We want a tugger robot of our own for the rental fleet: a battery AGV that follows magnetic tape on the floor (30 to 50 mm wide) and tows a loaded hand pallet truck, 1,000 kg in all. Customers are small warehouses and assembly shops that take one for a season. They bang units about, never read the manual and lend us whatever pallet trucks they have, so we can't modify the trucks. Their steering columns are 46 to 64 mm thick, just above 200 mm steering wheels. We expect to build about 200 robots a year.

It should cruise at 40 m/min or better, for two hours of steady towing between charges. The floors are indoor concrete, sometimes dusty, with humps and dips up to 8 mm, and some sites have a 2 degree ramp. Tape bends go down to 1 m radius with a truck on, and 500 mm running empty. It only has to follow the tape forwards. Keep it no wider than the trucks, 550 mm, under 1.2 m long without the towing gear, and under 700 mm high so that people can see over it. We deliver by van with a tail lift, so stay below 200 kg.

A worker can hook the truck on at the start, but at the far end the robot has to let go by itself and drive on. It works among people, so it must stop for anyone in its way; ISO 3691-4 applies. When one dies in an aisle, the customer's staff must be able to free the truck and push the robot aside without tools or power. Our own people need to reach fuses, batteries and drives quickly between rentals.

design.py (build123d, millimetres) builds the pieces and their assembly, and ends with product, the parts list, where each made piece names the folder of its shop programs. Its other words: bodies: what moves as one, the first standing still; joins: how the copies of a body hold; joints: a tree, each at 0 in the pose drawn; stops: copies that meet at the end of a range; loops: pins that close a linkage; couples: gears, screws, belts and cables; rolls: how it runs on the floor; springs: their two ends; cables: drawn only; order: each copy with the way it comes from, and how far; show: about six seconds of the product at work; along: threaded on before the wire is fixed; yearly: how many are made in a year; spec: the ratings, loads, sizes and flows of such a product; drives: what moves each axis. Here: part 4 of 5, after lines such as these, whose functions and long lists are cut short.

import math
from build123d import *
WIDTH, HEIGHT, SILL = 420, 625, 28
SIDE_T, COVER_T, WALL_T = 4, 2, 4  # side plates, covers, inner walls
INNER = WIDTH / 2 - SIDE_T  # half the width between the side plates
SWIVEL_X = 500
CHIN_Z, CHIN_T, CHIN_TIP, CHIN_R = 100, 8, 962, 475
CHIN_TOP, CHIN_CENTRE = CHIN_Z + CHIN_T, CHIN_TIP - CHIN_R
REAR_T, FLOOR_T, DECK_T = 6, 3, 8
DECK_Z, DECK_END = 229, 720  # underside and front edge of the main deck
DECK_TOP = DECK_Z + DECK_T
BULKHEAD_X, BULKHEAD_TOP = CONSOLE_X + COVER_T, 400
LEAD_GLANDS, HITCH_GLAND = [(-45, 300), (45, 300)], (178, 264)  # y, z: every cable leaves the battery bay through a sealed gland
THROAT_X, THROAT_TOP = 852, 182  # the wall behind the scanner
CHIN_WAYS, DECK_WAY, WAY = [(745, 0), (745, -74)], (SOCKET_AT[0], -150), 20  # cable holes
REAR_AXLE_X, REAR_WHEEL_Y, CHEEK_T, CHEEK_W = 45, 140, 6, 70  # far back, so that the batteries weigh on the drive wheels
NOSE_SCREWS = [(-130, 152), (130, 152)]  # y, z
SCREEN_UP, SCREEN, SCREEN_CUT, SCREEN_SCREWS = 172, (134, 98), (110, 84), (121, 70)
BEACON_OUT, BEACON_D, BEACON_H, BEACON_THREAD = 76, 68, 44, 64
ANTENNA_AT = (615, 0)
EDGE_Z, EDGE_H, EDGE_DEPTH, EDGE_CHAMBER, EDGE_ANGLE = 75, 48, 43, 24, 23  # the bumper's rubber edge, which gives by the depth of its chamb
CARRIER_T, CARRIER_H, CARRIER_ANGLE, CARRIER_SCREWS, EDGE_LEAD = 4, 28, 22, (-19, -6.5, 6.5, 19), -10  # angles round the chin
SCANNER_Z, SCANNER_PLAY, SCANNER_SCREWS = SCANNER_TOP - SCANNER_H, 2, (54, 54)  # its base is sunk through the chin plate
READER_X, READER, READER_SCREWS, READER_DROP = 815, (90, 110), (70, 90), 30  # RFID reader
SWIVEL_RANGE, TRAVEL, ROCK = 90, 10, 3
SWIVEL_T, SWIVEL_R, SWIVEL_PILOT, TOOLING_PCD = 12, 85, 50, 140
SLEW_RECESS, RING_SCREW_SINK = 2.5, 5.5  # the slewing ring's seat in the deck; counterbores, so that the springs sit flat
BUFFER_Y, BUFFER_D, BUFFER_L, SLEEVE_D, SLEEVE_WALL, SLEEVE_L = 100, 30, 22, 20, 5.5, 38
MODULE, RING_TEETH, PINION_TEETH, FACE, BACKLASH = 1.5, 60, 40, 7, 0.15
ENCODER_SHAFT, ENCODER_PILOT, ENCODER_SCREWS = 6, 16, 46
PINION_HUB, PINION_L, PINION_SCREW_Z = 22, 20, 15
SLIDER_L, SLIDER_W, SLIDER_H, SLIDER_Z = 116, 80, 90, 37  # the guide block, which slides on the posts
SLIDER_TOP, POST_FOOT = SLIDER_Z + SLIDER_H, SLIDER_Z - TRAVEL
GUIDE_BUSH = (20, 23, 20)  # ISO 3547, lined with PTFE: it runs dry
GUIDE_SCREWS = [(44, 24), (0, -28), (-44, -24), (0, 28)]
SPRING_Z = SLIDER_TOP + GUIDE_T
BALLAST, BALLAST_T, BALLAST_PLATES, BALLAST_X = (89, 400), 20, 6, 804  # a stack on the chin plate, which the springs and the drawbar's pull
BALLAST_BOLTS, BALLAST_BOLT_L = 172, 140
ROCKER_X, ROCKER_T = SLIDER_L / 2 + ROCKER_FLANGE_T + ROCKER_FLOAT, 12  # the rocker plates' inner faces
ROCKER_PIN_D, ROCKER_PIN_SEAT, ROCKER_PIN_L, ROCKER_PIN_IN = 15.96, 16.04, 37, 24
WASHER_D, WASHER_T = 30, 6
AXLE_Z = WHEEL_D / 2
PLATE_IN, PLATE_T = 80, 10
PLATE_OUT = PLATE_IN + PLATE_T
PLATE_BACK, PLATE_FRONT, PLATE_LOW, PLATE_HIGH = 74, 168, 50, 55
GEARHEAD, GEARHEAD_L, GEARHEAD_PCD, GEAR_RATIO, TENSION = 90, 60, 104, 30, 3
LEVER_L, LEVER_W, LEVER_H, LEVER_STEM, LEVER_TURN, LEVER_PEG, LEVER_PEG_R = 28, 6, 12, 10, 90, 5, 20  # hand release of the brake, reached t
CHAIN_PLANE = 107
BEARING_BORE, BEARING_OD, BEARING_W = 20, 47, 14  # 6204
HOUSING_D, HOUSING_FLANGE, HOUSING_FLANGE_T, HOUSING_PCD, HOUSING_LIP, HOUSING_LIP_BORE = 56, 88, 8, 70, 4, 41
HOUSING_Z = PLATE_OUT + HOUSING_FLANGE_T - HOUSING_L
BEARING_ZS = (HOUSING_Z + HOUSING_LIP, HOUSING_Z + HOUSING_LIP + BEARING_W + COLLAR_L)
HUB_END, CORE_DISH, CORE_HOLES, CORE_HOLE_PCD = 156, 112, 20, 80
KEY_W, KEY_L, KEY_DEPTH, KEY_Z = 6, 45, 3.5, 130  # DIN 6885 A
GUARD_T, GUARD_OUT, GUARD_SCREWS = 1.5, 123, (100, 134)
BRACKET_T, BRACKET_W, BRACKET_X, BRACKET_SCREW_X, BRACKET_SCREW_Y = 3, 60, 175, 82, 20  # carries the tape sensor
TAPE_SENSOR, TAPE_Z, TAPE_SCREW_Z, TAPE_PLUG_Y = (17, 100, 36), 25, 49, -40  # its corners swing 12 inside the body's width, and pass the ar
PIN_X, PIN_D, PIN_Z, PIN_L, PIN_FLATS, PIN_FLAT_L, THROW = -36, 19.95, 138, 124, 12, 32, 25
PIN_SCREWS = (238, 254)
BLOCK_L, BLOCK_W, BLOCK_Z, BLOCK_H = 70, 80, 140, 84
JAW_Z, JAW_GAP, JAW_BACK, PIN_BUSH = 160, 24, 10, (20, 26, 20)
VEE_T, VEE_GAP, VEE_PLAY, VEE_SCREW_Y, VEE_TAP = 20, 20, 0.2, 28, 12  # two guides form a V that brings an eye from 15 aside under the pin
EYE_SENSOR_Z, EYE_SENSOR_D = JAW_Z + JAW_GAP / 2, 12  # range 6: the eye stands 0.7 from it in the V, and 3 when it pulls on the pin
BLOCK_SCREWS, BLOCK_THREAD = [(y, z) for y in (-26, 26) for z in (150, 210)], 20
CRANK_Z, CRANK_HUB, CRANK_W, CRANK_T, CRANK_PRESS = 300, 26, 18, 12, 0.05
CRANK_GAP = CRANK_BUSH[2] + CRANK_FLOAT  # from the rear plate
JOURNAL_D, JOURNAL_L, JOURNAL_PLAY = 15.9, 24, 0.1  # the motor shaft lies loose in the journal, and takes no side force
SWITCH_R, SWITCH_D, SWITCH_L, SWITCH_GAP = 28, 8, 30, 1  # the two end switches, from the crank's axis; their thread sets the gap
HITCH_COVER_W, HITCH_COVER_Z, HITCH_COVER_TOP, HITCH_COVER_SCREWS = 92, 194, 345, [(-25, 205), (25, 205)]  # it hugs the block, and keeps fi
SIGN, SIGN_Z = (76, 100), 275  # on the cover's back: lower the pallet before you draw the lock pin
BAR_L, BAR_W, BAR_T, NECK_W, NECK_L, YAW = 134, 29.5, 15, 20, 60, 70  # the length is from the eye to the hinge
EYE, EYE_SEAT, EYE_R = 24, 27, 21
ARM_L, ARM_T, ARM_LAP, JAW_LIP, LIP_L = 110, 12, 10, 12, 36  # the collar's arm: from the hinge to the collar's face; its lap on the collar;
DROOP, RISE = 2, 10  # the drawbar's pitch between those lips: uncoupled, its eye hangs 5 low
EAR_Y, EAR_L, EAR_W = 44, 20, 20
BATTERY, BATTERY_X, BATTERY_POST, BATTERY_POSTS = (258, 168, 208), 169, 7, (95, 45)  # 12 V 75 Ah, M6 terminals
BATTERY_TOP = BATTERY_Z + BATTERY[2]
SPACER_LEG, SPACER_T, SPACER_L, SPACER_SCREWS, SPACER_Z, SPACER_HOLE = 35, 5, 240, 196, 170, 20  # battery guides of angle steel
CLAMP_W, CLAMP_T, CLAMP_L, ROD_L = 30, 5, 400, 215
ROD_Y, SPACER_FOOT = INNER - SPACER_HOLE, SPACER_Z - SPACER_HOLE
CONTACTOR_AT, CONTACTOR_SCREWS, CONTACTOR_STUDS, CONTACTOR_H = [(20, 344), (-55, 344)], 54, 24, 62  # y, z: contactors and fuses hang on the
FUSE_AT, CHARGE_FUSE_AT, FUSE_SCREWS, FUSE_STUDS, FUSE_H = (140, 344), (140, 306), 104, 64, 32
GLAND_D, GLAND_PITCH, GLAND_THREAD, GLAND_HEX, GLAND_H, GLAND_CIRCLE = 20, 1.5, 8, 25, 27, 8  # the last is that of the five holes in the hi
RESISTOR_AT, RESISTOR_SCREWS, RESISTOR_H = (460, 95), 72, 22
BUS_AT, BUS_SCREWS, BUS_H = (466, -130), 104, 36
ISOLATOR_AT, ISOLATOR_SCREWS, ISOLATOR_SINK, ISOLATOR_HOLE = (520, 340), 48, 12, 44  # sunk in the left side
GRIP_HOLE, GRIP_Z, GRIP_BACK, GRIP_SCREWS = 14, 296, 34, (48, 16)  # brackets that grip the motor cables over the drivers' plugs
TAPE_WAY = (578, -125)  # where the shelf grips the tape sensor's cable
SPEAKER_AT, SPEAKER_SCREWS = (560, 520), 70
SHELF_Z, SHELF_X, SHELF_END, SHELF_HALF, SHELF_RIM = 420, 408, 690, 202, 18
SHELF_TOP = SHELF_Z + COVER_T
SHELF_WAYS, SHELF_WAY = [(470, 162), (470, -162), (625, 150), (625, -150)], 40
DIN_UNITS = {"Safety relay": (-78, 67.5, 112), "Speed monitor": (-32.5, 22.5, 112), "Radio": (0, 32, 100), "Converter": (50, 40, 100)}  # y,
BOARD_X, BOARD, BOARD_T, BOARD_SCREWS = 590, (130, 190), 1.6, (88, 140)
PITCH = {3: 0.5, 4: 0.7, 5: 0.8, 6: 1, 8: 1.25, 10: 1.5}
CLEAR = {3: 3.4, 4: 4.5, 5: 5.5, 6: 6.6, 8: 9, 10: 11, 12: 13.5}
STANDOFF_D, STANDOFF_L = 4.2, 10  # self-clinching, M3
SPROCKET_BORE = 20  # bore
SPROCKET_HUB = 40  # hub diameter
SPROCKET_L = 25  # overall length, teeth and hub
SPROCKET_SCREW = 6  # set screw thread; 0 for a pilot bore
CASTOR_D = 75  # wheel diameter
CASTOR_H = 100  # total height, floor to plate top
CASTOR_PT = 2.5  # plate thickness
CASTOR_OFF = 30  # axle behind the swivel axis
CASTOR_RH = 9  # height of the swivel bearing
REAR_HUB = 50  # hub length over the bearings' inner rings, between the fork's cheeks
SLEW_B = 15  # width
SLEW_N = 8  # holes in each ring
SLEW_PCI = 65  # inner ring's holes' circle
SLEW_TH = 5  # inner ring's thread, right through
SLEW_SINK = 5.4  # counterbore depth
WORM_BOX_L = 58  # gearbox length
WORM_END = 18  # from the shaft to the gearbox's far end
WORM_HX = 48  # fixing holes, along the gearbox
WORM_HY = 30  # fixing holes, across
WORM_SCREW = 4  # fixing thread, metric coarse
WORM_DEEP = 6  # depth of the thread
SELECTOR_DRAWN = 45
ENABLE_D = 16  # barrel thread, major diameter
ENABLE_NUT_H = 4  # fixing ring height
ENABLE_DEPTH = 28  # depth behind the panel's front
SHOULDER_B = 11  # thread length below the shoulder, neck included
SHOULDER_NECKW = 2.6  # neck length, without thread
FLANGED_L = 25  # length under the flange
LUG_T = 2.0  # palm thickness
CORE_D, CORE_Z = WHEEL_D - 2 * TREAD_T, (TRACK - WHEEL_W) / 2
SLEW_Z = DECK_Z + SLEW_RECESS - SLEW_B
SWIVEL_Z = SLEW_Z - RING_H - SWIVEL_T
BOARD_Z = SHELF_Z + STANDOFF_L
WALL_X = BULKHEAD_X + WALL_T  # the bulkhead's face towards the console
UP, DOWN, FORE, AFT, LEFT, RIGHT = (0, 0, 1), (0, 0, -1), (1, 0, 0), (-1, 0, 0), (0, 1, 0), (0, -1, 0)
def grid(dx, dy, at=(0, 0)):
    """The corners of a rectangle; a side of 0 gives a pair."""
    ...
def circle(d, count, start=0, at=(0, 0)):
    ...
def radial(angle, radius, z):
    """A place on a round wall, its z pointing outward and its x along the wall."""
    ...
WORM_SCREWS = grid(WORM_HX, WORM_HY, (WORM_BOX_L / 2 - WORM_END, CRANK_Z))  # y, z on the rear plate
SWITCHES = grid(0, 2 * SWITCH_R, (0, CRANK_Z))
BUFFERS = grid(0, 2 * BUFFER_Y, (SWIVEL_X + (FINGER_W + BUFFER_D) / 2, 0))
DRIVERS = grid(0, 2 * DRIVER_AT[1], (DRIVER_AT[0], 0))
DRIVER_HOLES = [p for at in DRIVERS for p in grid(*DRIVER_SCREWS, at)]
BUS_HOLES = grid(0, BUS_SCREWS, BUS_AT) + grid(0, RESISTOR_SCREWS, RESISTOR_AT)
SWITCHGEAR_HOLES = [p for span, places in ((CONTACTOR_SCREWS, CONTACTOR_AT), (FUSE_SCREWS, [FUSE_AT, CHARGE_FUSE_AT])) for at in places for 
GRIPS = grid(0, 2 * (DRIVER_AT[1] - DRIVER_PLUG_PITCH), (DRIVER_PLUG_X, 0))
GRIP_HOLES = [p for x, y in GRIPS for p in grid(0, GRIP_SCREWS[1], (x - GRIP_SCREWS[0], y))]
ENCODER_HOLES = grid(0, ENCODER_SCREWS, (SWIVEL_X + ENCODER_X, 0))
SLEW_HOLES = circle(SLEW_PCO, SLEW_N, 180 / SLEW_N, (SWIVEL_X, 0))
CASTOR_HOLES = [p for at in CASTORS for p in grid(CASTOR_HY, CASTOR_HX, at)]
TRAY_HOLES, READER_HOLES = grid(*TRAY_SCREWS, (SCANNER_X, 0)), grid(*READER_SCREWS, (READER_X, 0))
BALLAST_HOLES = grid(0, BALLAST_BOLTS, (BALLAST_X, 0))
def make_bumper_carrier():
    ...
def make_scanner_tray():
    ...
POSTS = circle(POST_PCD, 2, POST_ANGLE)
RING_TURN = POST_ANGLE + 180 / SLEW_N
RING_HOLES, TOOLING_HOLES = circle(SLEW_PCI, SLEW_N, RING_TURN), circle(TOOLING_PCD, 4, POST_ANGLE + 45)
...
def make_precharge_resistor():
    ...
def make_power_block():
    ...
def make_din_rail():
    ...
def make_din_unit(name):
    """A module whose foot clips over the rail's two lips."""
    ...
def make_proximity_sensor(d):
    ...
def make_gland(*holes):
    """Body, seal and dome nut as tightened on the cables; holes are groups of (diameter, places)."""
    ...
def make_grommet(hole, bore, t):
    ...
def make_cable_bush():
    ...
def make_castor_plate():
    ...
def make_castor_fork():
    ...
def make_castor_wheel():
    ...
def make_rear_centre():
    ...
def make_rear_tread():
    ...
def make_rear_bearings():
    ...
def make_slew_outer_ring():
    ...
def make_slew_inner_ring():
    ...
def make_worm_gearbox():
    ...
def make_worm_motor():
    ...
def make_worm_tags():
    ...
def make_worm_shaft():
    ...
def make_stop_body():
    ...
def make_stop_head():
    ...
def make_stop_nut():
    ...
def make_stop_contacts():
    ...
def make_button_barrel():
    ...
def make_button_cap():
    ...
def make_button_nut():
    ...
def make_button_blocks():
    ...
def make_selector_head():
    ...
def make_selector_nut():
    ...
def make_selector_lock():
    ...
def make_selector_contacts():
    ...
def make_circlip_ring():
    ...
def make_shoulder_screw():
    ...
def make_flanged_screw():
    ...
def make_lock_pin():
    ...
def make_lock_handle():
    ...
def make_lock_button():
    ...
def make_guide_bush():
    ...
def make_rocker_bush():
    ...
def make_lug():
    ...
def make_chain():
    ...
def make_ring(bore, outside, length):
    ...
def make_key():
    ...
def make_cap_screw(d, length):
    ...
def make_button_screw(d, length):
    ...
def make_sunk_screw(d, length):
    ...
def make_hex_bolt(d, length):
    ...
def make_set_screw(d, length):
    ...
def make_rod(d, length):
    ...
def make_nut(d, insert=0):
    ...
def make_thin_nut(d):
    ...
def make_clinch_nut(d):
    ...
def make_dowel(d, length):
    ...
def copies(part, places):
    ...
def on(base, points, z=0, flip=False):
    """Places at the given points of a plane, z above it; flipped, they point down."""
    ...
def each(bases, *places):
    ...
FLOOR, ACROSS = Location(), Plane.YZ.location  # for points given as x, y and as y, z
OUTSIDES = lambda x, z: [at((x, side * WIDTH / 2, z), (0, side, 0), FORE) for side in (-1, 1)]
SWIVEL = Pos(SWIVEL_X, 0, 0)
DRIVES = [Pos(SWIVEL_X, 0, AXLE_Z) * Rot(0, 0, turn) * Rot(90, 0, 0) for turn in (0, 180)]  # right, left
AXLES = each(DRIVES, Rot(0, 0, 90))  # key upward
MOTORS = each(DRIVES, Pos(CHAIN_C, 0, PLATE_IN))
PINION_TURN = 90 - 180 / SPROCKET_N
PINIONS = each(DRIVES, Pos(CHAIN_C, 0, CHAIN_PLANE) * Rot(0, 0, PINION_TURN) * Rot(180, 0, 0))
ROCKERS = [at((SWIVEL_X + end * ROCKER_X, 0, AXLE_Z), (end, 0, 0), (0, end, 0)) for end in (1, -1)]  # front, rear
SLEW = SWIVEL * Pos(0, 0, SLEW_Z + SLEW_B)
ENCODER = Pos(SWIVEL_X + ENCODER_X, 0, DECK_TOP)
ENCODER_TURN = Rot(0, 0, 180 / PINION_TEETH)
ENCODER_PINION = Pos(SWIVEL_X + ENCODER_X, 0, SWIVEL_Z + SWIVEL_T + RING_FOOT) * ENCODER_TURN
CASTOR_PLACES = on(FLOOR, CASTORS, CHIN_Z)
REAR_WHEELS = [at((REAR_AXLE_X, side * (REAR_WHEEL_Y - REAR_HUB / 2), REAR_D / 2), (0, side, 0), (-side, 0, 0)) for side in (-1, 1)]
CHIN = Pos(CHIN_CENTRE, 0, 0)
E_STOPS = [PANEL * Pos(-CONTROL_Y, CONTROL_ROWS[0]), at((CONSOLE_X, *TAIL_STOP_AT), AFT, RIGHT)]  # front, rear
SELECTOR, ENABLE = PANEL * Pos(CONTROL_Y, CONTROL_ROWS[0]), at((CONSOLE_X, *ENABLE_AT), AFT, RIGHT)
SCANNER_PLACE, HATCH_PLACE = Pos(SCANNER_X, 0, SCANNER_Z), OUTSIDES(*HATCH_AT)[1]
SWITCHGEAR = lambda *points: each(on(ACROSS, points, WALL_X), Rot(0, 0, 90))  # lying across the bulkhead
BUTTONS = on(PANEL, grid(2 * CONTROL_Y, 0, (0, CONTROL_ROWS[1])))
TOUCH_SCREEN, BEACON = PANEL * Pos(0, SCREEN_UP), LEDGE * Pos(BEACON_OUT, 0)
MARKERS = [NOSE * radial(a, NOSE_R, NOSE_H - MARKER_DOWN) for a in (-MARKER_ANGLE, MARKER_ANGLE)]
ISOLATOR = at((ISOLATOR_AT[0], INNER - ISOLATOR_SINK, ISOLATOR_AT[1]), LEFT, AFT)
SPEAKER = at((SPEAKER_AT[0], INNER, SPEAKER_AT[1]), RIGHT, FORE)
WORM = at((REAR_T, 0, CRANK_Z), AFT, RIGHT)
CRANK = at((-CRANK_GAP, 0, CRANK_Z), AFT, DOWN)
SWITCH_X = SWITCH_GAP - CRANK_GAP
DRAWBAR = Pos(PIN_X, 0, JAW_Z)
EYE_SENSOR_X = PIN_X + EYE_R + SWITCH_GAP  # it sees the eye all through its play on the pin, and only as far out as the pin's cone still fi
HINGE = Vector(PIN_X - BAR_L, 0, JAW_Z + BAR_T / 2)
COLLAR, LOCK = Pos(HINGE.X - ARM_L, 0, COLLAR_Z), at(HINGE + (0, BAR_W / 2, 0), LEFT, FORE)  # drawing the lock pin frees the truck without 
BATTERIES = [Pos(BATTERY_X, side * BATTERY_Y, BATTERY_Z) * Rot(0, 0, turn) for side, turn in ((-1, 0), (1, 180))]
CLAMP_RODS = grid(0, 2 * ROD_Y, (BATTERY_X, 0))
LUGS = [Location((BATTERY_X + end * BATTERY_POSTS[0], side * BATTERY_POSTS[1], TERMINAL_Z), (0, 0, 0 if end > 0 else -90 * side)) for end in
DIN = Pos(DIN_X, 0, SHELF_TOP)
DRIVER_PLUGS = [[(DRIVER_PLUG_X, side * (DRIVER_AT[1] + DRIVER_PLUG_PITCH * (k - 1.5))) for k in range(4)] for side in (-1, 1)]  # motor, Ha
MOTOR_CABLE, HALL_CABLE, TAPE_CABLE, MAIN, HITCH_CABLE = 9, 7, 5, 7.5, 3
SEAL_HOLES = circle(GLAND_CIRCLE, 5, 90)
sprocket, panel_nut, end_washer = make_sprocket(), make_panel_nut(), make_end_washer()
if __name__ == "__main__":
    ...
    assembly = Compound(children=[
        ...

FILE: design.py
        *copies(make_button_screw(4, 6), on(ACROSS, NOSE_SCREWS, THROAT_X + WALL_T + COVER_T)),  # Nose screw
        TOUCH_SCREEN * make_screen_case(),  # Screen case-1
        TOUCH_SCREEN * make_screen_glass(),  # Screen glass-1
        *copies(make_cap_screw(3, 6), on(TOUCH_SCREEN, grid(*SCREEN_SCREWS), -COVER_T, True)),  # Screen screw
        *copies(make_stop_legend(), E_STOPS),  # Stop legend
        *copies(make_stop_body(), each(E_STOPS, Pos(0, 0, 1))),  # Emergency stop body
        *copies(make_stop_head(), each(E_STOPS, Pos(0, 0, 1))),  # Emergency stop head
        *copies(make_stop_nut(), E_STOPS),  # Emergency stop nut
        *copies(make_stop_contacts(), each(E_STOPS, Pos(0, 0, 1))),  # Emergency stop contacts
        ENABLE * make_enabling_switch(),  # Enabling switch-1
        ENABLE * make_enabling_button(),  # Enabling button-1
        ENABLE * make_enabling_nut(),  # Enabling nut-1
        *copies(make_button_barrel(), BUTTONS),  # Button barrel
        BUTTONS[0] * make_button_cap(),  # Start button-1
        BUTTONS[1] * make_button_cap(),  # Reset button-1
        *copies(make_button_nut(), BUTTONS),  # Button nut
        *copies(make_button_blocks(), BUTTONS),  # Button contacts
        SELECTOR * make_selector_head(),  # Selector head-1
        SELECTOR * Rot(0, 0, SELECTOR_DRAWN) * make_selector_lock(),  # Selector lock-1
        SELECTOR * make_selector_nut(),  # Selector nut-1
        SELECTOR * make_selector_contacts(),  # Selector contacts-1
        BEACON * make_beacon_base(),  # Beacon base-1
        BEACON * make_beacon_lens(),  # Beacon lens-1
        BEACON * make_selector_nut(),  # Beacon nut-1
        *copies(make_marker_lamp(), MARKERS),  # Marker lamp
        *copies(panel_nut, each(MARKERS, Pos(0, 0, -COVER_T - 0.04) * Rot(180, 0, 0)) + on(FLOOR, [ANTENNA_AT], HEIGHT - COVER_T, True)),  # Panel nut

        CHIN * Pos(0, 0, EDGE_Z - CARRIER_H / 2) * make_bumper_carrier(),  # Bumper carrier-1
        CHIN * Pos(0, 0, EDGE_Z) * make_safety_edge(),  # Safety edge-1
        *copies(make_button_screw(4, 8), [CHIN * radial(a, CHIN_R - WALL_T, EDGE_Z) * Rot(180, 0, 0) for a in CARRIER_SCREWS]),  # Bumper screw
        SCANNER_PLACE * make_scanner_tray(),  # Scanner tray-1
        *copies(make_button_screw(4, 8), on(FLOOR, TRAY_HOLES, CHIN_Z - COVER_T, True)),  # Tray screw
        SCANNER_PLACE * make_scanner_base(),  # Scanner base-1
        SCANNER_PLACE * make_scanner_case(),  # Scanner case-1
        SCANNER_PLACE * make_scanner_window(),  # Scanner window-1
        *copies(make_button_screw(4, 8), on(SCANNER_PLACE, grid(*SCANNER_SCREWS), -COVER_T, True)),  # Scanner screw
        Pos(READER_X, 0, CHIN_Z - READER_DROP) * make_rfid_reader(),  # RFID reader-1
        *copies(make_sleeve(10, CLEAR[4], READER_DROP), on(FLOOR, READER_HOLES, CHIN_Z, True)),  # Reader spacer
        *copies(make_cap_screw(4, 40), on(FLOOR, READER_HOLES, CHIN_Z - READER_DROP - 4, True)),  # Reader screw
        *copies(make_hex_bolt(8, BALLAST_BOLT_L), on(FLOOR, BALLAST_HOLES, CHIN_Z, True)),  # Ballast bolt
        *copies(make_ballast_plate(), [Pos(BALLAST_X, 0, CHIN_TOP + k * BALLAST_T) for k in range(BALLAST_PLATES)]),  # Ballast plate
        *copies(make_nut(8, 2.4), on(FLOOR, BALLAST_HOLES, CHIN_TOP + BALLAST_PLATES * BALLAST_T)),  # Ballast nut

        *copies(make_castor_plate(), each(CASTOR_PLACES, Rot(0, 0, 90))),  # Castor plate
        *copies(make_castor_fork(), CASTOR_PLACES),  # Castor fork
        *copies(make_castor_wheel(), CASTOR_PLACES),  # Castor wheel
        *copies(make_button_screw(8, 12), on(FLOOR, CASTOR_HOLES, CHIN_Z - CASTOR_PT, True)),  # Castor screw
        *copies(make_rear_centre(), REAR_WHEELS),  # Rear wheel centre
        *copies(make_rear_tread(), REAR_WHEELS),  # Rear wheel tread
        *copies(make_rear_bearings(), REAR_WHEELS),  # Rear wheel bearings
        *copies(make_axle_tube(), REAR_WHEELS),  # Axle tube
        *copies(make_hex_bolt(10, 75), each(REAR_WHEELS, Pos(0, 0, -CHEEK_T) * Rot(180, 0, 0))),  # Axle bolt
        *copies(make_nut(10, 3), each(REAR_WHEELS, Pos(0, 0, REAR_HUB + CHEEK_T))),  # Axle nut

        SLEW * Rot(180, 0, 180 / SLEW_N) * make_slew_outer_ring(),  # Slewing outer ring-1
        SLEW * Rot(180, 0, -RING_TURN) * make_slew_inner_ring(),  # Slewing inner ring-1
        *copies(make_cap_screw(5, 16), on(FLOOR, SLEW_HOLES, SLEW_Z + SLEW_SINK, True)),  # Slewing screw
        ENCODER * make_encoder(),  # Encoder-1
        ENCODER * ENCODER_TURN * make_encoder_shaft(),  # Encoder shaft-1
        ENCODER_PINION * make_encoder_pinion(),  # Encoder pinion-1
        ENCODER_PINION * radial(0, ENCODER_SHAFT / 2 - 0.5 + 8, PINION_SCREW_Z) * make_set_screw(4, 8),  # Pinion screw-1
        *copies(make_stop_sleeve(), on(FLOOR, BUFFERS, DECK_Z - SLEEVE_L)),  # Stop sleeve
        *copies(make_stop_buffer(), on(FLOOR, BUFFERS, DECK_Z - SLEEVE_L)),  # Stop buffer
        *copies(make_cap_screw(8, 45), on(FLOOR, BUFFERS, DECK_Z - SLEEVE_L, True)),  # Stop screw
        SWIVEL * Pos(0, 0, SWIVEL_Z) * make_swivel_plate(),  # Swivel plate-1
        SWIVEL * Pos(0, 0, SWIVEL_Z + SWIVEL_T) * make_swivel_ring(),  # Swivel ring-1
        *copies(make_cap_screw(5, 30), on(SWIVEL, RING_HOLES, SWIVEL_Z + RING_SCREW_SINK, True)),  # Ring screw
        *copies(make_guide_post(), on(SWIVEL, POSTS, POST_FOOT)),  # Guide post
        *copies(make_sunk_screw(10, 25), on(SWIVEL, POSTS, SWIVEL_Z + SWIVEL_T)),  # Post screw
        *copies(make_spring(), on(SWIVEL, POSTS, SPRING_Z)),  # Spring
        *copies(end_washer, on(SWIVEL, POSTS, POST_FOOT, True) + each(AXLES, Pos(0, 0, HUB_END))),  # End washer
        *copies(make_sunk_screw(8, 20), on(SWIVEL, POSTS, POST_FOOT - WASHER_T, True) + each(AXLES, Pos(0, 0, HUB_END + WASHER_T))),  # End screw

        SWIVEL * Pos(0, 0, SLIDER_Z) * make_guide_block(),  # Guide block-1
        *copies(make_guide_bush(), on(SWIVEL, POSTS, SLIDER_Z) + on(SWIVEL, POSTS, SLIDER_TOP - GUIDE_BUSH[2])),  # Guide bush
        SWIVEL * Pos(0, 0, SLIDER_TOP) * make_guide_plate(),  # Guide plate-1
        *copies(make_sunk_screw(6, 20), on(SWIVEL, GUIDE_SCREWS, SPRING_Z)),  # Guide plate screw
        *copies(make_rocker_pin(), each(ROCKERS, Pos(0, 0, SLIDER_L / 2 - ROCKER_PIN_IN - ROCKER_X))),  # Rocker pin
        *copies(make_rocker_plate(), ROCKERS),  # Rocker plate
        *copies(make_rocker_bush(), each(ROCKERS, Rot(180, 0, 90))),  # Rocker bush
        *copies(make_wheel_plate(), each(DRIVES, Pos(0, 0, PLATE_IN))),  # Wheel plate
        *copies(make_dowel(6, 18), each(DRIVES, *on(FLOOR, DOWEL_HOLES, PLATE_IN - 9))),  # Dowel
        *copies(make_cap_screw(6, 25), each(DRIVES, *on(FLOOR, CARRIAGE_HOLES, PLATE_OUT))),  # Carriage screw
        *copies(make_bearing_housing(), each(DRIVES, Pos(0, 0, HOUSING_Z))),  # Bearing housing
        *copies(make_sunk_screw(6, 16), each(DRIVES, *on(FLOOR, HOUSING_HOLES, PLATE_OUT + HOUSING_FLANGE_T))),  # Housing screw
        *copies(make_ring(29.2, BEARING_OD, BEARING_W), each(DRIVES, *[Pos(0, 0, z) for z in BEARING_ZS])),  # Bearing outer ring
        *copies(make_ring(BEARING_BORE, 28.6, BEARING_W), each(DRIVES, *[Pos(0, 0, z) for z in BEARING_ZS])),  # Bearing inner ring
        *copies(make_circlip_ring(), each(DRIVES, Pos(0, 0, HOUSING_Z + GROOVE_Z + 0.1))),  # Circlip
        *copies(make_drive_axle(), each(AXLES, Pos(0, 0, BEARING_ZS[0]))),  # Drive axle
        *copies(make_axle_spacer(), each(AXLES, Pos(0, 0, BEARING_ZS[1] + BEARING_W))),  # Axle spacer
        *copies(make_key(), each(AXLES, at((BEARING_BORE / 2 - KEY_DEPTH, 0, KEY_Z), FORE, UP))),  # Axle key
        *copies(sprocket, each(AXLES, Pos(0, 0, CHAIN_PLANE)) + PINIONS),  # Sprocket
        *copies(make_set_screw(6, 10), each(PINIONS, radial(0, 20 + KEY_W - KEY_DEPTH, SPROCKET_L / 2), radial(90, 20, SPROCKET_L / 2))),  # Sprocket screw
        *copies(make_wheel_core(), each(AXLES, Pos(0, 0, CORE_Z))),  # Wheel core
        *copies(make_tyre(), each(AXLES, Pos(0, 0, CORE_Z))),  # Tyre
        *copies(make_chain(), each(DRIVES, Pos(0, 0, CHAIN_PLANE))),  # Chain
        *copies(make_gearhead(), MOTORS),  # Gearhead
        *copies(make_gearhead_shaft(), each(MOTORS, Rot(0, 0, PINION_TURN))),  # Gearhead shaft
        *copies(make_motor_stator(), MOTORS),  # Motor stator
        *copies(make_motor_rotor(), MOTORS),  # Motor rotor
        *copies(make_motor_encoder(), MOTORS),  # Motor encoder
        *copies(make_motor_brake(), MOTORS),  # Motor brake
        *copies(make_motor_cap(), MOTORS),  # Motor cap
        *copies(make_brake_lever(), MOTORS),  # Brake lever
        *copies(make_flanged_screw(), each(MOTORS, *on(FLOOR, GEARHEAD_HOLES, PLATE_T))),  # Gearhead screw
        *copies(make_chain_guard(), DRIVES),  # Chain guard
        *copies(make_button_screw(4, 8), each(DRIVES, *[at((x, PLATE_HIGH + GUARD_T, PLATE_IN + PLATE_T / 2), LEFT) for x in GUARD_SCREWS])),  # Guard screw
        SWIVEL * make_sensor_bracket(),  # Sensor bracket-1
        *copies(make_button_screw(5, 10), on(SWIVEL, BRACKET_HOLES, SPRING_Z + BRACKET_T)),  # Bracket screw
        SWIVEL * Pos(BRACKET_X, 0, TAPE_Z) * make_tape_sensor(),  # Tape sensor-1
        *copies(make_button_screw(4, 10), on(SWIVEL * ACROSS, TAPE_HOLES, BRACKET_X - BRACKET_T, True)),  # Sensor screw

        Pos(0, 0, BLOCK_Z) * make_hitch_block(),  # Hitch block-1
        *copies(make_ring(*PIN_BUSH), [Pos(PIN_X, 0, z) for z in (BLOCK_Z, JAW_Z + JAW_GAP, JAW_Z + JAW_GAP + PIN_BUSH[2])]),  # Pin bush
        *copies(make_cap_screw(10, 25), on(ACROSS, BLOCK_SCREWS, REAR_T)),  # Hitch screw

        *copies(make_eye_guide(), [DRAWBAR * Location((0, 0, VEE_T), (180, 0, 0)), DRAWBAR]),  # Eye guide
        *copies(make_sunk_screw(6, 20), on(ACROSS, VEE_SCREWS)),  # Eye guide screw
        Pos(PIN_X, 0, PIN_Z) * make_hitch_pin(),  # Hitch pin-1
        Pos(PIN_X + PIN_FLATS / 2, 0, CRANK_Z - THROW) * ACROSS * make_pin_yoke(),  # Pin yoke-1
        *copies(make_cap_screw(5, 20), on(ACROSS, [(0, z) for z in PIN_SCREWS], PIN_X - PIN_FLATS / 2, True)),  # Yoke screw
        WORM * make_worm_gearbox(),  # Hitch gearbox-1
        WORM * make_worm_motor(),  # Hitch motor-1
        WORM * make_worm_tags(),  # Hitch motor tags-1
        at((REAR_T, 0, CRANK_Z), AFT, UP) * make_worm_shaft(),  # Hitch motor shaft-1
        *copies(make_sunk_screw(4, 10), on(ACROSS, WORM_SCREWS, 0, True)),  # Hitch motor screw
        CRANK * make_hitch_crank(),  # Hitch crank-1
        at((JOURNAL_L - CRANK_T - CRANK_GAP, 0, CRANK_Z), AFT, UP) * make_crank_journal(),  # Crank journal-1
        at((0, 0, CRANK_Z), AFT, UP) * make_crank_bush(),  # Crank bush-1
        CRANK * Pos(THROW, 0, CRANK_T) * make_shoulder_screw(),  # Crank pin-1
        *copies(make_proximity_sensor(SWITCH_D), on(ACROSS, SWITCHES, SWITCH_X)),  # End switch
        *copies(make_thin_nut(SWITCH_D), on(ACROSS, SWITCHES, REAR_T)),  # Switch nut
        ACROSS * Pos(0, EYE_SENSOR_Z, EYE_SENSOR_X) * make_proximity_sensor(EYE_SENSOR_D),  # Eye sensor-1
        ACROSS * Pos(0, EYE_SENSOR_Z, REAR_T) * make_thin_nut(EYE_SENSOR_D),  # Eye sensor nut-1
        FLOOR * make_hitch_cover(),  # Hitch cover-1
        at((-BLOCK_L - COVER_T, 0, SIGN_Z), AFT, RIGHT) * make_release_sign(),  # Release sign-1
        *copies(make_button_screw(6, 12), on(ACROSS, HITCH_COVER_SCREWS, -BLOCK_L - COVER_T, True)),  # Hitch cover screw
        DRAWBAR * make_drawbar(),  # Drawbar-1
        DRAWBAR * make_ring(EYE, EYE_SEAT, BAR_T),  # Eye bush-1
        LOCK * make_lock_pin(),  # Lock pin-1
        LOCK * make_lock_handle(),  # Lock pin handle-1
        LOCK * make_lock_button(),  # Lock pin button-1
        at(HINGE + (0, ARM_T / 2, 0), RIGHT, FORE) * make_collar_arm(),  # Collar arm-1
        COLLAR * make_collar(),  # Collar-1
        COLLAR * Rot(0, 0, 180) * make_collar_cap(),  # Collar cap-1
        *copies(make_hex_bolt(8, 60), on(COLLAR * ACROSS, EAR_HOLES, -EAR_L, True)),  # Collar screw

        *copies(make_battery_guide(), [Location((BATTERY_X, side * INNER, SPACER_FOOT), (0, 0, turn)) for side, turn in ((-1, 0), (1, 180))]),  # Battery guide
        *copies(make_button_screw(5, 10), [p for x, z in grid(SPACER_SCREWS, 0, (BATTERY_X, SPACER_Z)) for p in OUTSIDES(x, z)]),  # Guide screw
        *copies(make_battery(), BATTERIES),  # Battery
        *copies(make_rod(6, ROD_L), on(FLOOR, CLAMP_RODS, BATTERY_TOP + 14)),  # Clamp rod
        Pos(BATTERY_X, 0, BATTERY_TOP) * make_battery_clamp(),  # Battery clamp-1
        *copies(make_nut(6), on(FLOOR, CLAMP_RODS, SPACER_FOOT + SPACER_T) + on(FLOOR, CLAMP_RODS, SPACER_FOOT, True)),  # Rod nut
        *copies(make_nut(6, 1.8), on(FLOOR, CLAMP_RODS, BATTERY_TOP + CLAMP_T)),  # Clamp nut
        *copies(make_lug(), LUGS),  # Battery lug
        *copies(make_hex_bolt(6, 12), each(LUGS, Pos(0, 0, LUG_T))),  # Terminal bolt
        *copies(make_terminal_boot(), LUGS),  # Terminal boot
        *copies(make_motor_driver(), on(FLOOR, DRIVERS, DECK_TOP)),  # Motor driver
        *copies(make_contactor(), SWITCHGEAR(*CONTACTOR_AT)),  # Contactor
        *copies(make_fuse_block(), SWITCHGEAR(FUSE_AT)),  # Fuse block
        *copies(make_fuse_block(), SWITCHGEAR(CHARGE_FUSE_AT)),  # Charge fuse block
        *copies(make_cap_screw(4, 8), on(ACROSS, SWITCHGEAR_HOLES, WALL_X + 4)),  # Switchgear screw
        *copies(make_gland((MAIN, [(0, 0)])), on(ACROSS, LEAD_GLANDS, BULKHEAD_X, True)),  # Battery gland
        ACROSS * Location((*HITCH_GLAND, BULKHEAD_X), (0, 180, 0)) * make_gland((HITCH_CABLE, SEAL_HOLES)),  # Hitch gland-1
        Pos(*RESISTOR_AT, DECK_TOP) * make_precharge_resistor(),  # Precharge resistor-1
        Pos(*BUS_AT, DECK_TOP) * make_power_block(),  # Power block-1
        *copies(make_cap_screw(4, 10), on(FLOOR, DRIVER_HOLES + BUS_HOLES + ENCODER_HOLES, DECK_TOP + 4) + on(FLOOR, GRIP_HOLES, DECK_TOP + COVER_T)),  # Deck screw
        *copies(make_cable_bracket(), on(FLOOR, GRIPS, DECK_TOP)),  # Cable bracket
        *copies(make_grommet(GRIP_HOLE, MOTOR_CABLE, COVER_T), on(FLOOR, [plugs[0] for plugs in DRIVER_PLUGS], GRIP_Z + COVER_T)),  # Motor cable grip
        *copies(make_grommet(GRIP_HOLE, HALL_CABLE, COVER_T), on(FLOOR, [plugs[1] for plugs in DRIVER_PLUGS], GRIP_Z + COVER_T)),  # Hall cable grip
        Pos(*TAPE_WAY, SHELF_TOP) * make_grommet(GRIP_HOLE, TAPE_CABLE, COVER_T),  # Tape cable grip-1
        ISOLATOR * make_isolator_body(),  # Isolator-1
        ISOLATOR * make_isolator_knob(),  # Isolator knob-1
        *copies(make_sleeve(10, CLEAR[4], ISOLATOR_SINK), on(ISOLATOR, grid(ISOLATOR_SCREWS, ISOLATOR_SCREWS))),  # Isolator spacer
        *copies(make_button_screw(4, 25), on(ISOLATOR, grid(ISOLATOR_SCREWS, ISOLATOR_SCREWS), ISOLATOR_SINK + SIDE_T)),  # Isolator screw
        SPEAKER * make_speaker(),  # Speaker-1
        *copies(make_button_screw(4, 8), on(SPEAKER, grid(SPEAKER_SCREWS, SPEAKER_SCREWS), 4)),  # Speaker screw
        Pos(0, 0, SHELF_Z) * make_electrical_shelf(),  # Electrical shelf-1
        *copies(make_button_screw(4, 6), on(FLOOR, SHELF_HOLES, SHELF_TOP)),  # Shelf screw
        DIN * make_din_rail(),  # DIN rail-1
        *copies(make_button_screw(4, 6), on(FLOOR, DIN_HOLES, SHELF_TOP + 1)),  # Rail screw
        *copies(make_clinch_nut(4), on(FLOOR, DIN_HOLES, SHELF_Z, True)),  # Rail nut
        DIN * Pos(0, DIN_UNITS["Safety relay"][0]) * make_din_unit("Safety relay"),  # Safety relay-1
        DIN * Pos(0, DIN_UNITS["Speed monitor"][0]) * make_din_unit("Speed monitor"),  # Speed monitor-1
        DIN * Pos(0, DIN_UNITS["Radio"][0]) * make_din_unit("Radio"),  # Radio-1
        DIN * Pos(0, DIN_UNITS["Converter"][0]) * make_din_unit("Converter"),  # Converter-1
        *copies(make_sleeve(STANDOFF_D, 3, STANDOFF_L), on(Pos(BOARD_X, 0, SHELF_Z), BOARD_HOLES)),  # Board standoff
        Pos(BOARD_X, 0, BOARD_Z) * make_controller_board(),  # Controller board-1
        *copies(make_cap_screw(3, 6), on(Pos(BOARD_X, 0, BOARD_Z), BOARD_HOLES, BOARD_T)),  # Board screw
        *copies(make_grommet(SHELF_WAY, 32, COVER_T), on(FLOOR, SHELF_WAYS, SHELF_TOP)),  # Shelf grommet
        *copies(make_cable_bush(), on(FLOOR, CHIN_WAYS, CHIN_TOP) + [Pos(*DECK_WAY, DECK_TOP)]),  # Cable bush
    ])


def made(material, finish, *names, **more):
    return {name: {"folder": name.lower().replace(" ", "_"), "material": material, "finish": finish, **more} for name in names}


def standard(kind, *names):
    return {name: {"bought": kind} for name in names}


def unit(kind, *parts):
    """A bought unit: each part's name, material, finish, grams and, if it has any, further words."""
    return {name: {"bought": kind, "material": material, "finish": finish, "grams": grams, **(more[0] if more else {})} for name, material, finish, grams, *more in parts}


def thread(male, d, pitch, start, end):
    return {"male": male, "d": d, "pitch": pitch, "from": list(start), "to": list(end)}


def tapped(d, points, z0, z1):
    return {"threads": [thread(False, d, PITCH[d], (*p, z0), (*p, z1)) for p in points]}


def barrel(male, d, pitch, z0, z1):
    return {"threads": [thread(male, d, pitch, (0, 0, z0), (0, 0, z1))]}


def named(name, *numbers):
    """Copies by name: named("Pin", 3) gives the first three, named("Pin", 2, 4) the second to the fourth."""
    return [f"{name}-{k}" for k in range(1 if len(numbers) == 1 else numbers[0], numbers[-1] + 1)]


def xyz(v):
    return [round(c, 3) for c in Vector(v)]


def point(place, *local):
    return xyz((place * Pos(*local)).position)


def normal(place):
    return Plane(place).z_dir


def put(names, way=UP, travel=60, **more):
    return {"put": [names] if isinstance(names, str) else names, "from": xyz(way), "travel": travel, **more}


def group(name, *steps):
    first = steps[0]
    return {"group": name, "steps": [{"put": [first]} if isinstance(first, str) else first, *steps[1:]]}


S235, DC01, WHITE, ORANGE, ZINC, BLACK = "mild steel S235", "steel DC01", "#e4e6e6 paint", "#e2470f paint", "zinc steel", "black paint"
FLEXIBLE, COMPOSITE = {"flexible": True}, "mild steel strip with sintered bronze and PTFE lining"
PIECES = {
    **made(S235, WHITE, "Right side", "Left side", "Rear plate", "Battery floor", "Wheel cheek", "Main deck", "Front bulkhead", "Console bulkhead", "Chin plate", "Chin skirt", "Throat plate", "Cross rail", "Cover ledge", "Lid rib"),
    **made(DC01, WHITE, "Hood", "Battery lid", "Hitch cover", "Fuse cover"),
    **made(DC01, ORANGE, "Fascia", "Nose front", "Nose floor"),
    **made(S235, ORANGE, "Fascia lug"),
    **made(S235, ZINC, "Bumper carrier", "Swivel plate", "Stop sleeve", "Battery clamp", "Hitch crank", "Pin yoke", "Hitch block", "Eye guide", "Battery guide", "Sensor bracket"),
    **made(S235, "blackened steel", "Guide plate", "Wheel plate"),
    **made(S235, BLACK, "Drawbar", "Collar arm", "Collar", "Collar cap"),
    **made(DC01, BLACK, "Chain guard"),
    **made("steel C45", "blackened steel", "Bearing housing", "Swivel ring"),
    **made("steel C45", "steel", "Guide post", "Rocker pin", "Drive axle", "Hitch pin", "Crank journal"),
    **made("free-cutting steel 11SMnPb30", ZINC, "End washer", "Axle spacer", "Axle tube"),
    **made("phosphor bronze", "bronze", "Crank bush"),
    **made("aluminium 6061-T6", "aluminium", "Guide block", "Rocker plate"),
    **made("spring steel", "blackened steel", "Spring"),
    **made("cast iron", "dark grey paint", "Wheel core"),
    **made("rubber NR", "black rubber", "Tyre", "Stop buffer"),
    **made("acetal (POM)", "white plastic", "Encoder pinion"),
    **made("galvanised steel DX51D", ZINC, "Electrical shelf", "Cable bracket", "Scanner tray"),
    **made("FR4", "green", "Controller board"),
    **made(S235, ZINC, "Ballast plate"),

    **unit("reducer gearbox 30:1, 90 mm, on a brushless motor 24 V 400 W 3000 rpm with Hall sensors, sine-cosine encoder and spring-applied brake 1 N m with latching hand release and release switch",
           ("Gearhead", "aluminium", "aluminium", 1300, tapped(8, GEARHEAD_HOLES, 0, -20)), ("Gearhead shaft", "steel", "steel", 160), ("Motor stator", "aluminium", BLACK, 1700),
           ("Motor rotor", "steel", "steel", 600), ("Motor encoder", "aluminium", "aluminium", 35), ("Motor brake", "steel", ZINC, 330), ("Motor cap", "aluminium", BLACK, 70), ("Brake lever", "steel", BLACK, 35)),
    **unit("sprocket 06B-1, 17 teeth, bore 20, keyway 6", ("Sprocket", "steel C45", "steel", 205, {"threads": [
        thread(False, SPROCKET_SCREW, 1, (x * SPROCKET_HUB / 2, y * SPROCKET_HUB / 2, SPROCKET_L / 2), (x * SPROCKET_BORE / 2, y * SPROCKET_BORE / 2, SPROCKET_L / 2)) for x, y in ((1, 0), (0, 1))]})),
    **unit("roller chain 06B-1, simplex, 42 pitches", ("Chain", "steel", "grey steel", 164)),
    **unit("wrapped composite bush 20 x 23 x 20", ("Guide bush", COMPOSITE, "tin-plated steel", 15.2)),
    **unit("flanged composite bush 16 x 18 x 12, flange 24", ("Rocker bush", COMPOSITE, "tin-plated steel", 6.29)),
    **unit("wrapped bronze bush 24 x 27 x 15, with graphite pockets, ISO 3547", ("Eye bush", "bronze CuSn8, self-lubricating", "bronze", 15.5)),
    **unit("ball lock pin 8 x 30, T handle, stainless, 28 kN double shear",
           ("Lock pin", "stainless steel 304", "stainless steel", 20), ("Lock pin handle", "pa6", "black plastic", 8.5), ("Lock pin button", "aluminium", "red", 0.81)),
    **unit("bolted crossed roller bearing 55 x 120 x 15, static 29.5 kN", ("Slewing outer ring", "bearing steel", "ground steel", 631),
           ("Slewing inner ring", "bearing steel", "ground steel", 369, tapped(SLEW_TH, circle(SLEW_PCI, SLEW_N), SLEW_B, 0))),
    **unit("absolute encoder 36 mm, 12 bit, RS-485, 24 V, shaft 6", ("Encoder", "aluminium", "aluminium", 90), ("Encoder shaft", "stainless steel", "steel", 11)),
    **unit("swivel castor, top plate 77 x 67, 75 x 25 polyurethane, 75 kg", ("Castor plate", ZINC, ZINC, 153), ("Castor fork", ZINC, ZINC, 194), ("Castor wheel", "rubber", "grey", 87)),
    **unit("polyurethane wheel 125 x 40, bore 15, ball-bearing, cast iron, 400 kg", ("Rear wheel centre", "cast iron", "grey paint", 1077), ("Rear wheel tread", "polyurethane", "black rubber", 173), ("Rear wheel bearings", "bearing steel", "steel", 118)),
    **unit("worm gear motor 24 V 10 rpm, 3.5 N m, 58 x 40, shaft 8 mm",
           ("Hitch gearbox", "zinc alloy", "zinc alloy", 230, tapped(WORM_SCREW, grid(WORM_HX, WORM_HY, (WORM_END - WORM_BOX_L / 2, 0)), 0, -WORM_DEEP)),
           ("Hitch motor", "nickel steel", "nickel", 160), ("Hitch motor tags", "brass", "brass", 0.22), ("Hitch motor shaft", "steel", "steel", 18.7)),
    **unit("inductive proximity sensor M8 x 1, flush, range 2 mm, 24 V, PNP", ("End switch", "brass", "nickel", 15, barrel(True, SWITCH_D, 1, 0, SWITCH_L))),
    **unit("inductive proximity sensor M12 x 1, flush, range 6 mm, 4.8 assured, 24 V, PNP", ("Eye sensor", "brass", "nickel", 25, barrel(True, EYE_SENSOR_D, 1, 0, SWITCH_L))),
    **unit("shoulder screw 8 x 10, M6, ISO 7379, 12.9", ("Crank pin", "alloy steel 12.9", "blackened steel", 11.1, barrel(True, 6, 1, -SHOULDER_NECKW, -SHOULDER_B))),
    **unit("sintered bronze bush 20 x 26 x 20", ("Pin bush", "sintered bronze SINT-A50, oil-soaked", "bronze", 28.6)),
    **unit("bore circlip DIN 472 47 x 1.75, groove 49.5 x 1.85", ("Circlip", "spring steel", "blackened spring steel", 6.5, FLEXIBLE)),
    **unit("parallel key DIN6885 A 6 x 6 x 45, steel C45", ("Axle key", "steel C45", "bright steel", 12.3)),
    **unit("sealed lead-acid battery 12 V 75 Ah, M6 terminals", ("Battery", "ABS case, lead plates", "dark grey plastic", 22500, tapped(6, BATTERY_TERMINALS, BATTERY[2] + BATTERY_POST, BATTERY[2] + BATTERY_POST - 14))),
    **unit("bare ring terminal 16 mm2, M6", ("Battery lug", "copper, tinned", "tin", 4.9)),
    **unit("insulating terminal boot for an 18 mm post, rubber", ("Terminal boot", "rubber", "black rubber", 4, FLEXIBLE)),
    **unit("brushless motor driver 24 V, 25 A, 50 A peak, RS-485, with two-channel safe torque off, a separately fed brake output and a loop-through plug for Hall and encoder signals", ("Motor driver", "aluminium", "black anodised aluminium", 520)),
    **unit("DC contactor 80 A, coil 24 V with suppressor, mirror contact", ("Contactor", "pa6", "black plastic", 220)),
    **unit("fuse holder with strip fuse 60 A, 32 V", ("Fuse block", "pa6", "black plastic", 110)),
    **unit("fuse holder with strip fuse 25 A, 32 V", ("Charge fuse block", "pa6", "black plastic", 110)),
    **unit("aluminium-housed resistor 47 ohm, 50 W", ("Precharge resistor", "aluminium", "aluminium", 60)),
    **unit("distribution block, 2 poles, 125 A", ("Power block", "pa6", "grey plastic", 180)),
    **unit("battery isolator switch 100 A, 48 V", ("Isolator", "pa6", "black plastic", 170, tapped(4, grid(ISOLATOR_SCREWS, ISOLATOR_SCREWS), 0, -10)), ("Isolator knob", "pa6", "red plastic", 8)),
    **unit("charging socket with flap, 2 poles and pilot contact, 24 V 30 A", ("Charging socket", "zinc alloy", "#a4a6a6 paint", 90), ("Charging flap", "zinc alloy", "#6f6e69 paint", 30)),
    **unit("configurable two-channel safety relay 24 V, PL e, 16 inputs, 8k2 edge input, monitored reset, 4 safety contacts, DIN rail", ("Safety relay", "pa6", "yellow plastic", 420)),
    **unit("safe speed and direction monitor for two axes, PL d, encoder and Hall inputs, module of the safety relay, 24 V 3 W, DIN rail", ("Speed monitor", "pa6", "yellow plastic", 160)),
    **unit("Wi-Fi serial radio 24 V 3 W, DIN rail", ("Radio", "pa6", "dark grey plastic", 180)),
    **unit("isolated DC converter 24 V to 24 V, 120 W, fused, DIN rail", ("Converter", "pa6", "grey plastic", 420)),
    **unit("top-hat rail 35 x 7.5 x 240, IEC 60715", ("DIN rail", ZINC, ZINC, 88)),
    **unit("magnetic tape sensor 100 x 17 x 36, 8 points, 24 V, RS-485", ("Tape sensor", "aluminium", "black anodised aluminium", 100, {"threads": [thread(False, 4, 0.7, (0, y, z - TAPE_Z), (10, y, z - TAPE_Z)) for y, z in TAPE_HOLES]})),
    **unit("RFID floor card reader 24 V, RS-485", ("RFID reader", "ABS", "black plastic", 240)),
    **unit("spacer sleeve 10 x 4.5 x 30, aluminium", ("Reader spacer", "aluminium", "aluminium", 5)),
    **unit("spacer sleeve 10 x 4.5 x 12, aluminium", ("Isolator spacer", "aluminium", "aluminium", 2)),
    **unit("safety laser scanner 80 x 80 x 95, type 3, PL d, 2 OSSD outputs, switched fields to 3 m, 24 V 6 W",
           ("Scanner base", "aluminium", BLACK, 340, tapped(4, grid(*SCANNER_SCREWS), 0, 9)), ("Scanner case", "aluminium", "aluminium", 90), ("Scanner window", "pc", "black plastic", 90)),
    **unit("pressure-sensitive safety edge 48 x 43, 8k2, with end caps", ("Safety edge", "rubber EPDM", "black rubber", 480)),
    **unit("touch screen 4.3 inch, 24 V 4 W, RS-485", ("Screen case", "ABS", "#2b3a4a plastic", 230, tapped(3, grid(*SCREEN_SCREWS), 0, 5.5)), ("Screen glass", "glass", "#2f9be8 plastic", 20)),
    **unit("emergency stop legend plate 72 mm", ("Stop legend", "pvc", "yellow plastic", 5)),
    **unit("self-adhesive picture sign 76 x 100, lower the pallet before drawing the pin", ("Release sign", "pvc", "yellow plastic", 10)),
    **unit("emergency stop button 22 mm, 40 mm head, twist release, 2 NC", ("Emergency stop body", "pa6", "yellow plastic", 14, barrel(True, 22, 1.5, -13, -0.5)), ("Emergency stop head", "pa6", "#9c1410 plastic", 14),
           ("Emergency stop nut", "pa6", "grey plastic", 4, barrel(False, 22, 1.5, -8, -2)), ("Emergency stop contacts", "pa6", "grey plastic", 28)),
    **unit("industrial push button 22 mm, momentary, flush, 1 NO, lit 24 V", ("Button barrel", "pa66", "chrome", 12, barrel(True, 22, 1.5, -1, -14)), ("Start button", "pc", "#58e070 plastic", 2.5), ("Reset button", "pc", "#ff9a3c plastic", 2.5),
           ("Button nut", "pa66", "grey plastic", 3, barrel(False, 22, 1.5, -2, -7)), ("Button contacts", "pa66", "grey plastic", 30)),
    **unit("panel key switch 22 mm, 2 positions, maintained, 1 NO + 1 NC", ("Selector head", "pa6", "black plastic", 12, barrel(True, 22, 1.5, -2, -16)), ("Selector lock", "zinc alloy", "black plastic", 24),
           ("Selector nut", "pa6", "grey plastic", 2.5, barrel(False, 22, 1.5, -2, -7)), ("Selector contacts", "pa6", "grey plastic", 31)),
    **unit("enabling switch 16 mm, 3 positions off-on-off, 2 channels, IEC 60947-5-8", ("Enabling switch", "pa66", "black plastic", 7, barrel(True, ENABLE_D, 1, -1, -ENABLE_DEPTH / 2)),
           ("Enabling button", "silicone", "yellow plastic", 2), ("Enabling nut", "pa66", "black plastic", 1, barrel(False, ENABLE_D, 1, -COVER_T, -COVER_T - ENABLE_NUT_H))),
    **unit("LED dome beacon lamp 70 mm, 24 V 2 W, M22 stem", ("Beacon lens", "pc", "#dcffd2 plastic", 25, barrel(False, BEACON_THREAD, 1.5, 8, 14)),
           ("Beacon base", "pa6", "white plastic", 45, {"threads": [thread(True, 22, 1.5, (0, 0, -1), (0, 0, -18)), thread(True, BEACON_THREAD, 1.5, (0, 0, 8), (0, 0, 13))]})),
    **unit("ring nut M22 x 1.5, nylon", ("Beacon nut", "pa6", "grey plastic", 2.5, barrel(False, 22, 1.5, -2, -7))),
    **unit("LED marker lamp 58 x 30, 24 V 1 W, M12 stem", ("Marker lamp", "pc", "#eadfd6 plastic", 16, barrel(True, 12, 1, -1, -14))),
    **unit("flat Wi-Fi antenna 38 mm, M12 stem", ("Antenna", "ABS", "dark grey plastic", 18, barrel(True, 12, 1, -1, -14))),
    **unit("panel nut M12 x 1, brass", ("Panel nut", "brass", "nickel", 1.5, barrel(False, 12, 1, 0, 3))),
    **unit("enclosed alarm loudspeaker 84 mm, 8 ohm, 5 W", ("Speaker", "ABS", "black plastic", 190)),
    **unit("snap-in flush pull 78 x 46", ("Flush pull", "pa66", "#4a4652 plastic", 11, FLEXIBLE)),
    **unit("hole plug 25 mm, flat head 30, for a 4 mm panel", ("Hole plug", "pa66", "black plastic", 2, FLEXIBLE)),
    **unit("flanged socket cap screw M8 x 25, flange 17, class 10.9, zinc plated", ("Gearhead screw", "steel, class 10.9", ZINC, 16.5, barrel(True, 8, 1.25, -2.5, -FLANGED_L))),  # a straight key passes chain and tyre
    **unit("split strain-relief grommet for a 14 mm hole, 9 mm cable", ("Motor cable grip", "rubber", "black rubber", 1.2, FLEXIBLE)),
    **unit("split strain-relief grommet for a 14 mm hole, 7 mm cable", ("Hall cable grip", "rubber", "black rubber", 1.4, FLEXIBLE)),
    **unit("split strain-relief grommet for a 14 mm hole, 5 mm cable", ("Tape cable grip", "rubber", "black rubber", 1.5, FLEXIBLE)),
    **unit("rubber grommet for a 40 mm hole, 40 x 32, 2 mm panel", ("Shelf grommet", "rubber", "black rubber", 6, FLEXIBLE)),
    **unit("cable gland M20 x 1.5, cable 7 to 13 mm, nylon, IP68", ("Battery gland", "pa6", "light grey", 10, barrel(True, GLAND_D, GLAND_PITCH, 0, -GLAND_THREAD))),
    **unit("cable gland M20 x 1.5, five-hole seal for cables of 2.5 to 3 mm, nylon, IP68", ("Hitch gland", "pa6", "light grey", 11, barrel(True, GLAND_D, GLAND_PITCH, 0, -GLAND_THREAD))),
    **unit("push-in cable bush for a 20 mm hole, 20 x 17 x 10, nylon", ("Cable bush", "pa66", "black plastic", 1.6)),

    **standard("BEARING 6204", "Bearing outer ring", "Bearing inner ring"),
    **standard("ISO4762 M3x6", "Screen screw", "Board screw"), **standard("ISO4762 M4x8", "Switchgear screw"), **standard("ISO4762 M4x10", "Deck screw"), **standard("ISO4762 M4x40", "Reader screw"),
    **standard("ISO4762 M5x16", "Slewing screw"), **standard("ISO4762 M5x20", "Yoke screw"), **standard("ISO4762 M5x30", "Ring screw"), **standard("ISO4762 M6x25", "Carriage screw"),
    **standard("ISO4017 M8x60", "Collar screw"), **standard("ISO4762 M8x45", "Stop screw"), **standard("ISO4762 M10x25", "Hitch screw"),
    **standard("ISO7380 M4x6", "Socket screw", "Rail screw", "Hood screw", "Nose screw", "Shelf screw", "Fuse cover screw"),
    **standard("ISO7380 M4x8", "Guard screw", "Speaker screw", "Bumper screw", "Scanner screw", "Tray screw"),
    **standard("ISO7380 M4x10", "Sensor screw"), **standard("ISO7380 M4x25", "Isolator screw"), **standard("ISO7380 M5x10", "Guide screw", "Bracket screw"),
    **standard("ISO7380 M6x12", "Lid screw", "Fascia screw", "Hitch cover screw"), **standard("ISO7380 M8x12", "Castor screw"),
    **standard("ISO10642 M4x10", "Hitch motor screw"), **standard("ISO10642 M6x16", "Housing screw"), **standard("ISO10642 M6x20", "Guide plate screw", "Eye guide screw"),
    **standard("ISO10642 M8x20", "End screw"), **standard("ISO10642 M10x25", "Post screw"),
    **standard("ISO4026 M4x8", "Pinion screw"), **standard("ISO4026 M6x10", "Sprocket screw"),
    **standard("ISO4017 M6x12", "Terminal bolt"), **standard("ISO4017 M10x75", "Axle bolt"), **standard("ISO7040 M10", "Axle nut"), **standard("ISO4032 M6", "Rod nut"), **standard("ISO7040 M6", "Clamp nut"),
    **standard(f"ISO4017 M8x{BALLAST_BOLT_L}", "Ballast bolt"), **standard("ISO7040 M8", "Ballast nut"),
    **standard("ISO4035 M8x1", "Switch nut"), **standard("ISO4035 M12x1", "Eye sensor nut"),
    **standard(f"ROD M6x{ROD_L}", "Clamp rod"), **standard("CLINCH M6", "Lid nut"), **standard("CLINCH M4", "Rail nut"), **standard("STANDOFF M3x10", "Board standoff"), **standard("ISO2338 6x18", "Dowel"),
}

HANDS = ((1, "right", RIGHT), (2, "left", LEFT))
BODIES = {
    "frame": ["Right side-1"],
    "swivel": ["Swivel plate-1", "Swivel ring-1", "Slewing inner ring-1", *named("Ring screw", 8), *[c for name in ("Guide post", "Post screw", "End washer", "End screw", "Spring") for c in named(name, 2)]],
    "slider": ["Guide block-1", "Guide plate-1", "Sensor bracket-1", "Tape sensor-1"] + [c for name, count in (
        ("Guide bush", 4), ("Guide plate screw", 4), ("Rocker pin", 2), ("Bracket screw", 2), ("Sensor screw", 2)) for c in named(name, count)],
    "carriage": [c for name, count in (
        ("Rocker plate", 2), ("Rocker bush", 2), ("Wheel plate", 2), ("Dowel", 4), ("Carriage screw", 8), ("Bearing housing", 2), ("Housing screw", 8), ("Bearing outer ring", 4), ("Circlip", 2), ("Chain", 2),
        ("Gearhead", 2), ("Motor stator", 2), ("Motor encoder", 2), ("Motor brake", 2), ("Motor cap", 2), ("Gearhead screw", 8), ("Chain guard", 2), ("Guard screw", 4)) for c in named(name, count)],
    "selector": ["Selector lock-1"],
    "encoder": ["Encoder shaft-1", "Encoder pinion-1", "Pinion screw-1"],
    "crank": ["Hitch motor shaft-1", "Hitch crank-1", "Crank journal-1", "Crank pin-1"],
    "pin": ["Hitch pin-1", "Pin yoke-1", *named("Yoke screw", 2)],
    "drawbar": ["Drawbar-1", "Eye bush-1", "Lock pin-1", "Lock pin handle-1", "Lock pin button-1"],
    "collar": ["Collar arm-1", "Collar-1", "Collar cap-1", *named("Collar screw", 2)],
}
JOINTS = [
    {"name": "swivel", "type": "hinge", "on": "frame", "moves": "swivel", "at": [SWIVEL_X, 0, SLEW_Z + SLEW_B / 2], "axis": UP, "range": [-SWIVEL_RANGE, SWIVEL_RANGE]},  # no motor: the two wheels turn it
    {"name": "suspension", "type": "slide", "on": "swivel", "moves": "slider", "at": [SWIVEL_X, 0, SLIDER_Z + SLIDER_H / 2], "axis": UP, "range": [-TRAVEL, TRAVEL]},  # the wheels follow humps and dips in the floor
    {"name": "rocker", "type": "hinge", "on": "slider", "moves": "carriage", "at": [SWIVEL_X, 0, AXLE_Z], "axis": FORE, "range": [-ROCK, ROCK]},  # and a step of 14 between them
    {"name": "encoder", "type": "hinge", "on": "frame", "moves": "encoder", "at": point(ENCODER, 0, 0, 0), "axis": UP},
    {"name": "hitch crank", "type": "hinge", "on": "frame", "moves": "crank", "at": [REAR_T, 0, CRANK_Z], "axis": FORE, "range": [0, 180]},
    {"name": "hitch pin", "type": "slide", "on": "frame", "moves": "pin", "at": [PIN_X, 0, JAW_Z + JAW_GAP], "axis": UP, "range": [0, 2 * THROW]},
    {"name": "drawbar", "type": "hinge", "on": "frame", "moves": "drawbar", "at": [PIN_X, 0, JAW_Z + BAR_T / 2], "axis": UP, "range": [-YAW, YAW], "slack": True},
    {"name": "drawbar pitch", "type": "hinge", "on": "drawbar", "moves": "collar", "at": xyz(HINGE), "axis": LEFT, "range": [-DROOP, RISE], "holds_by": "load"},  # the truck's column carries the collar
    {"name": "selector", "type": "hinge", "on": "frame", "moves": "selector", "at": point(SELECTOR, 0, 0, 0), "axis": normal(SELECTOR), "range": [-2 * SELECTOR_DRAWN, 0],
     "holds_by": ["Selector lock-1", "Selector head-1"]},  # it latches in automatic and in manual
]
COUPLES = [{"follows": "encoder", "drive": "swivel", "ratio": -RING_TEETH / PINION_TEETH, "between": ["Encoder pinion-1", "Swivel ring-1"]}]
DRIVEN = [{"joint": "hitch crank", "by": ["Hitch gearbox-1", "Hitch motor shaft-1"], "rated": 3.5, "peak": 3.7, "speed": 60}]  # the pin pushes with 150 N at mid-stroke and more towards the ends, so it runs only while the eye fills the V

for k, hand, out in HANDS:
    BODIES |= {
        f"{hand} wheel": [f"{name}-{k}" for name in ("Tyre", "Wheel core", "Drive axle", "Axle spacer", "Axle key", "Sprocket")] + [f"End washer-{2 + k}", f"End screw-{2 + k}", *named("Bearing inner ring", 2 * k - 1, 2 * k)],
        f"{hand} pinion": [f"Gearhead shaft-{k}", f"Sprocket-{2 + k}", *named("Sprocket screw", 2 * k - 1, 2 * k)],
        f"{hand} rotor": [f"Motor rotor-{k}"],
        f"{hand} brake lever": [f"Brake lever-{k}"],
        f"{hand} castor": [f"Castor fork-{k}"],
        f"{hand} castor wheel": [f"Castor wheel-{k}"],
        f"{hand} rear wheel": [f"Rear wheel centre-{k}", f"Rear wheel tread-{k}"],
    }
    JOINTS += [{"name": f"{hand} {name}", "type": "hinge", "on": base, "moves": f"{hand} {name}", "at": where, "axis": axis} for name, base, where, axis in (
        ("wheel", "carriage", point(DRIVES[k - 1], 0, 0, PLATE_IN), LEFT),
        ("pinion", "carriage", point(MOTORS[k - 1], 0, 0, 0), LEFT),
        ("rotor", "carriage", point(MOTORS[k - 1], 0, 0, -GEARHEAD_L), LEFT),
        ("castor", "frame", point(CASTOR_PLACES[k - 1], 0, 0, -CASTOR_RH), UP),
        ("castor wheel", f"{hand} castor", point(CASTOR_PLACES[k - 1], -CASTOR_OFF, 0, CASTOR_D / 2 - CASTOR_H), LEFT),
        ("rear wheel", "frame", point(REAR_WHEELS[k - 1], 0, 0, REAR_HUB / 2), LEFT))]
    JOINTS.append({"name": f"{hand} brake release", "type": "hinge", "on": "carriage", "moves": f"{hand} brake lever", "at": point(MOTORS[k - 1], 0, 0, CAP_END), "axis": out, "range": [0, LEVER_TURN],
                   "holds_by": [f"Brake lever-{k}", f"Motor cap-{k}"]})
    COUPLES += [{"follows": f"{hand} pinion", "drive": f"{hand} wheel", "between": [f"Sprocket-{2 + k}", f"Sprocket-{k}"], "belt": f"Chain-{k}"},
                {"follows": f"{hand} rotor", "drive": f"{hand} pinion", "ratio": GEAR_RATIO, "between": [f"Motor rotor-{k}", f"Gearhead shaft-{k}"], "unit": True}]
    # 1.27 N m x 30 x 0.84; 100 rpm is 47 m/min. The rubber tyres take 1,000 kg up a clean, dry ramp of 2 degrees
    # Under tow it slows to 9 m/min before bends, so that a stop doesn't shove the tail out
    DRIVEN.append({"joint": f"{hand} wheel", "by": [f"Motor stator-{k}", f"Motor rotor-{k}"], "rated": 32, "peak": 60, "speed": 600, "brake": True})

CROSS_MEMBERS = ["Rear plate-1", "Battery floor-1", "Main deck-1", "Front bulkhead-1", "Console bulkhead-1", "Chin plate-1", "Throat plate-1", *named("Cross rail", 5)]
LOCKED_SCREWS = [
    *[(f"{screw}-{k}", f"Guide post-{k}") for screw in ("Post screw", "End screw") for k in (1, 2)],
    *[(f"End screw-{2 + k}", f"Drive axle-{k}") for k in (1, 2)],
    *[(screw, "Guide block-1") for screw in named("Guide plate screw", 4)],
    *[(f"Sprocket screw-{k + 1}", f"Sprocket-{k // 2 + 3}") for k in range(4)],
    *[(f"Housing screw-{k + 1}", f"Wheel plate-{k // 4 + 1}") for k in range(8)],
    *[(f"Carriage screw-{k + 1}", f"Rocker plate-{2 - (k + k // 4) % 2}") for k in range(8)],
    *[(screw, "Slewing inner ring-1") for screw in named("Ring screw", 8)],
    *[(screw, "Main deck-1") for screw in named("Slewing screw", 8) + named("Stop screw", 2)],
    *[(screw, "Pin yoke-1") for screw in named("Yoke screw", 2)],
    ("Crank pin-1", "Hitch crank-1"),
]
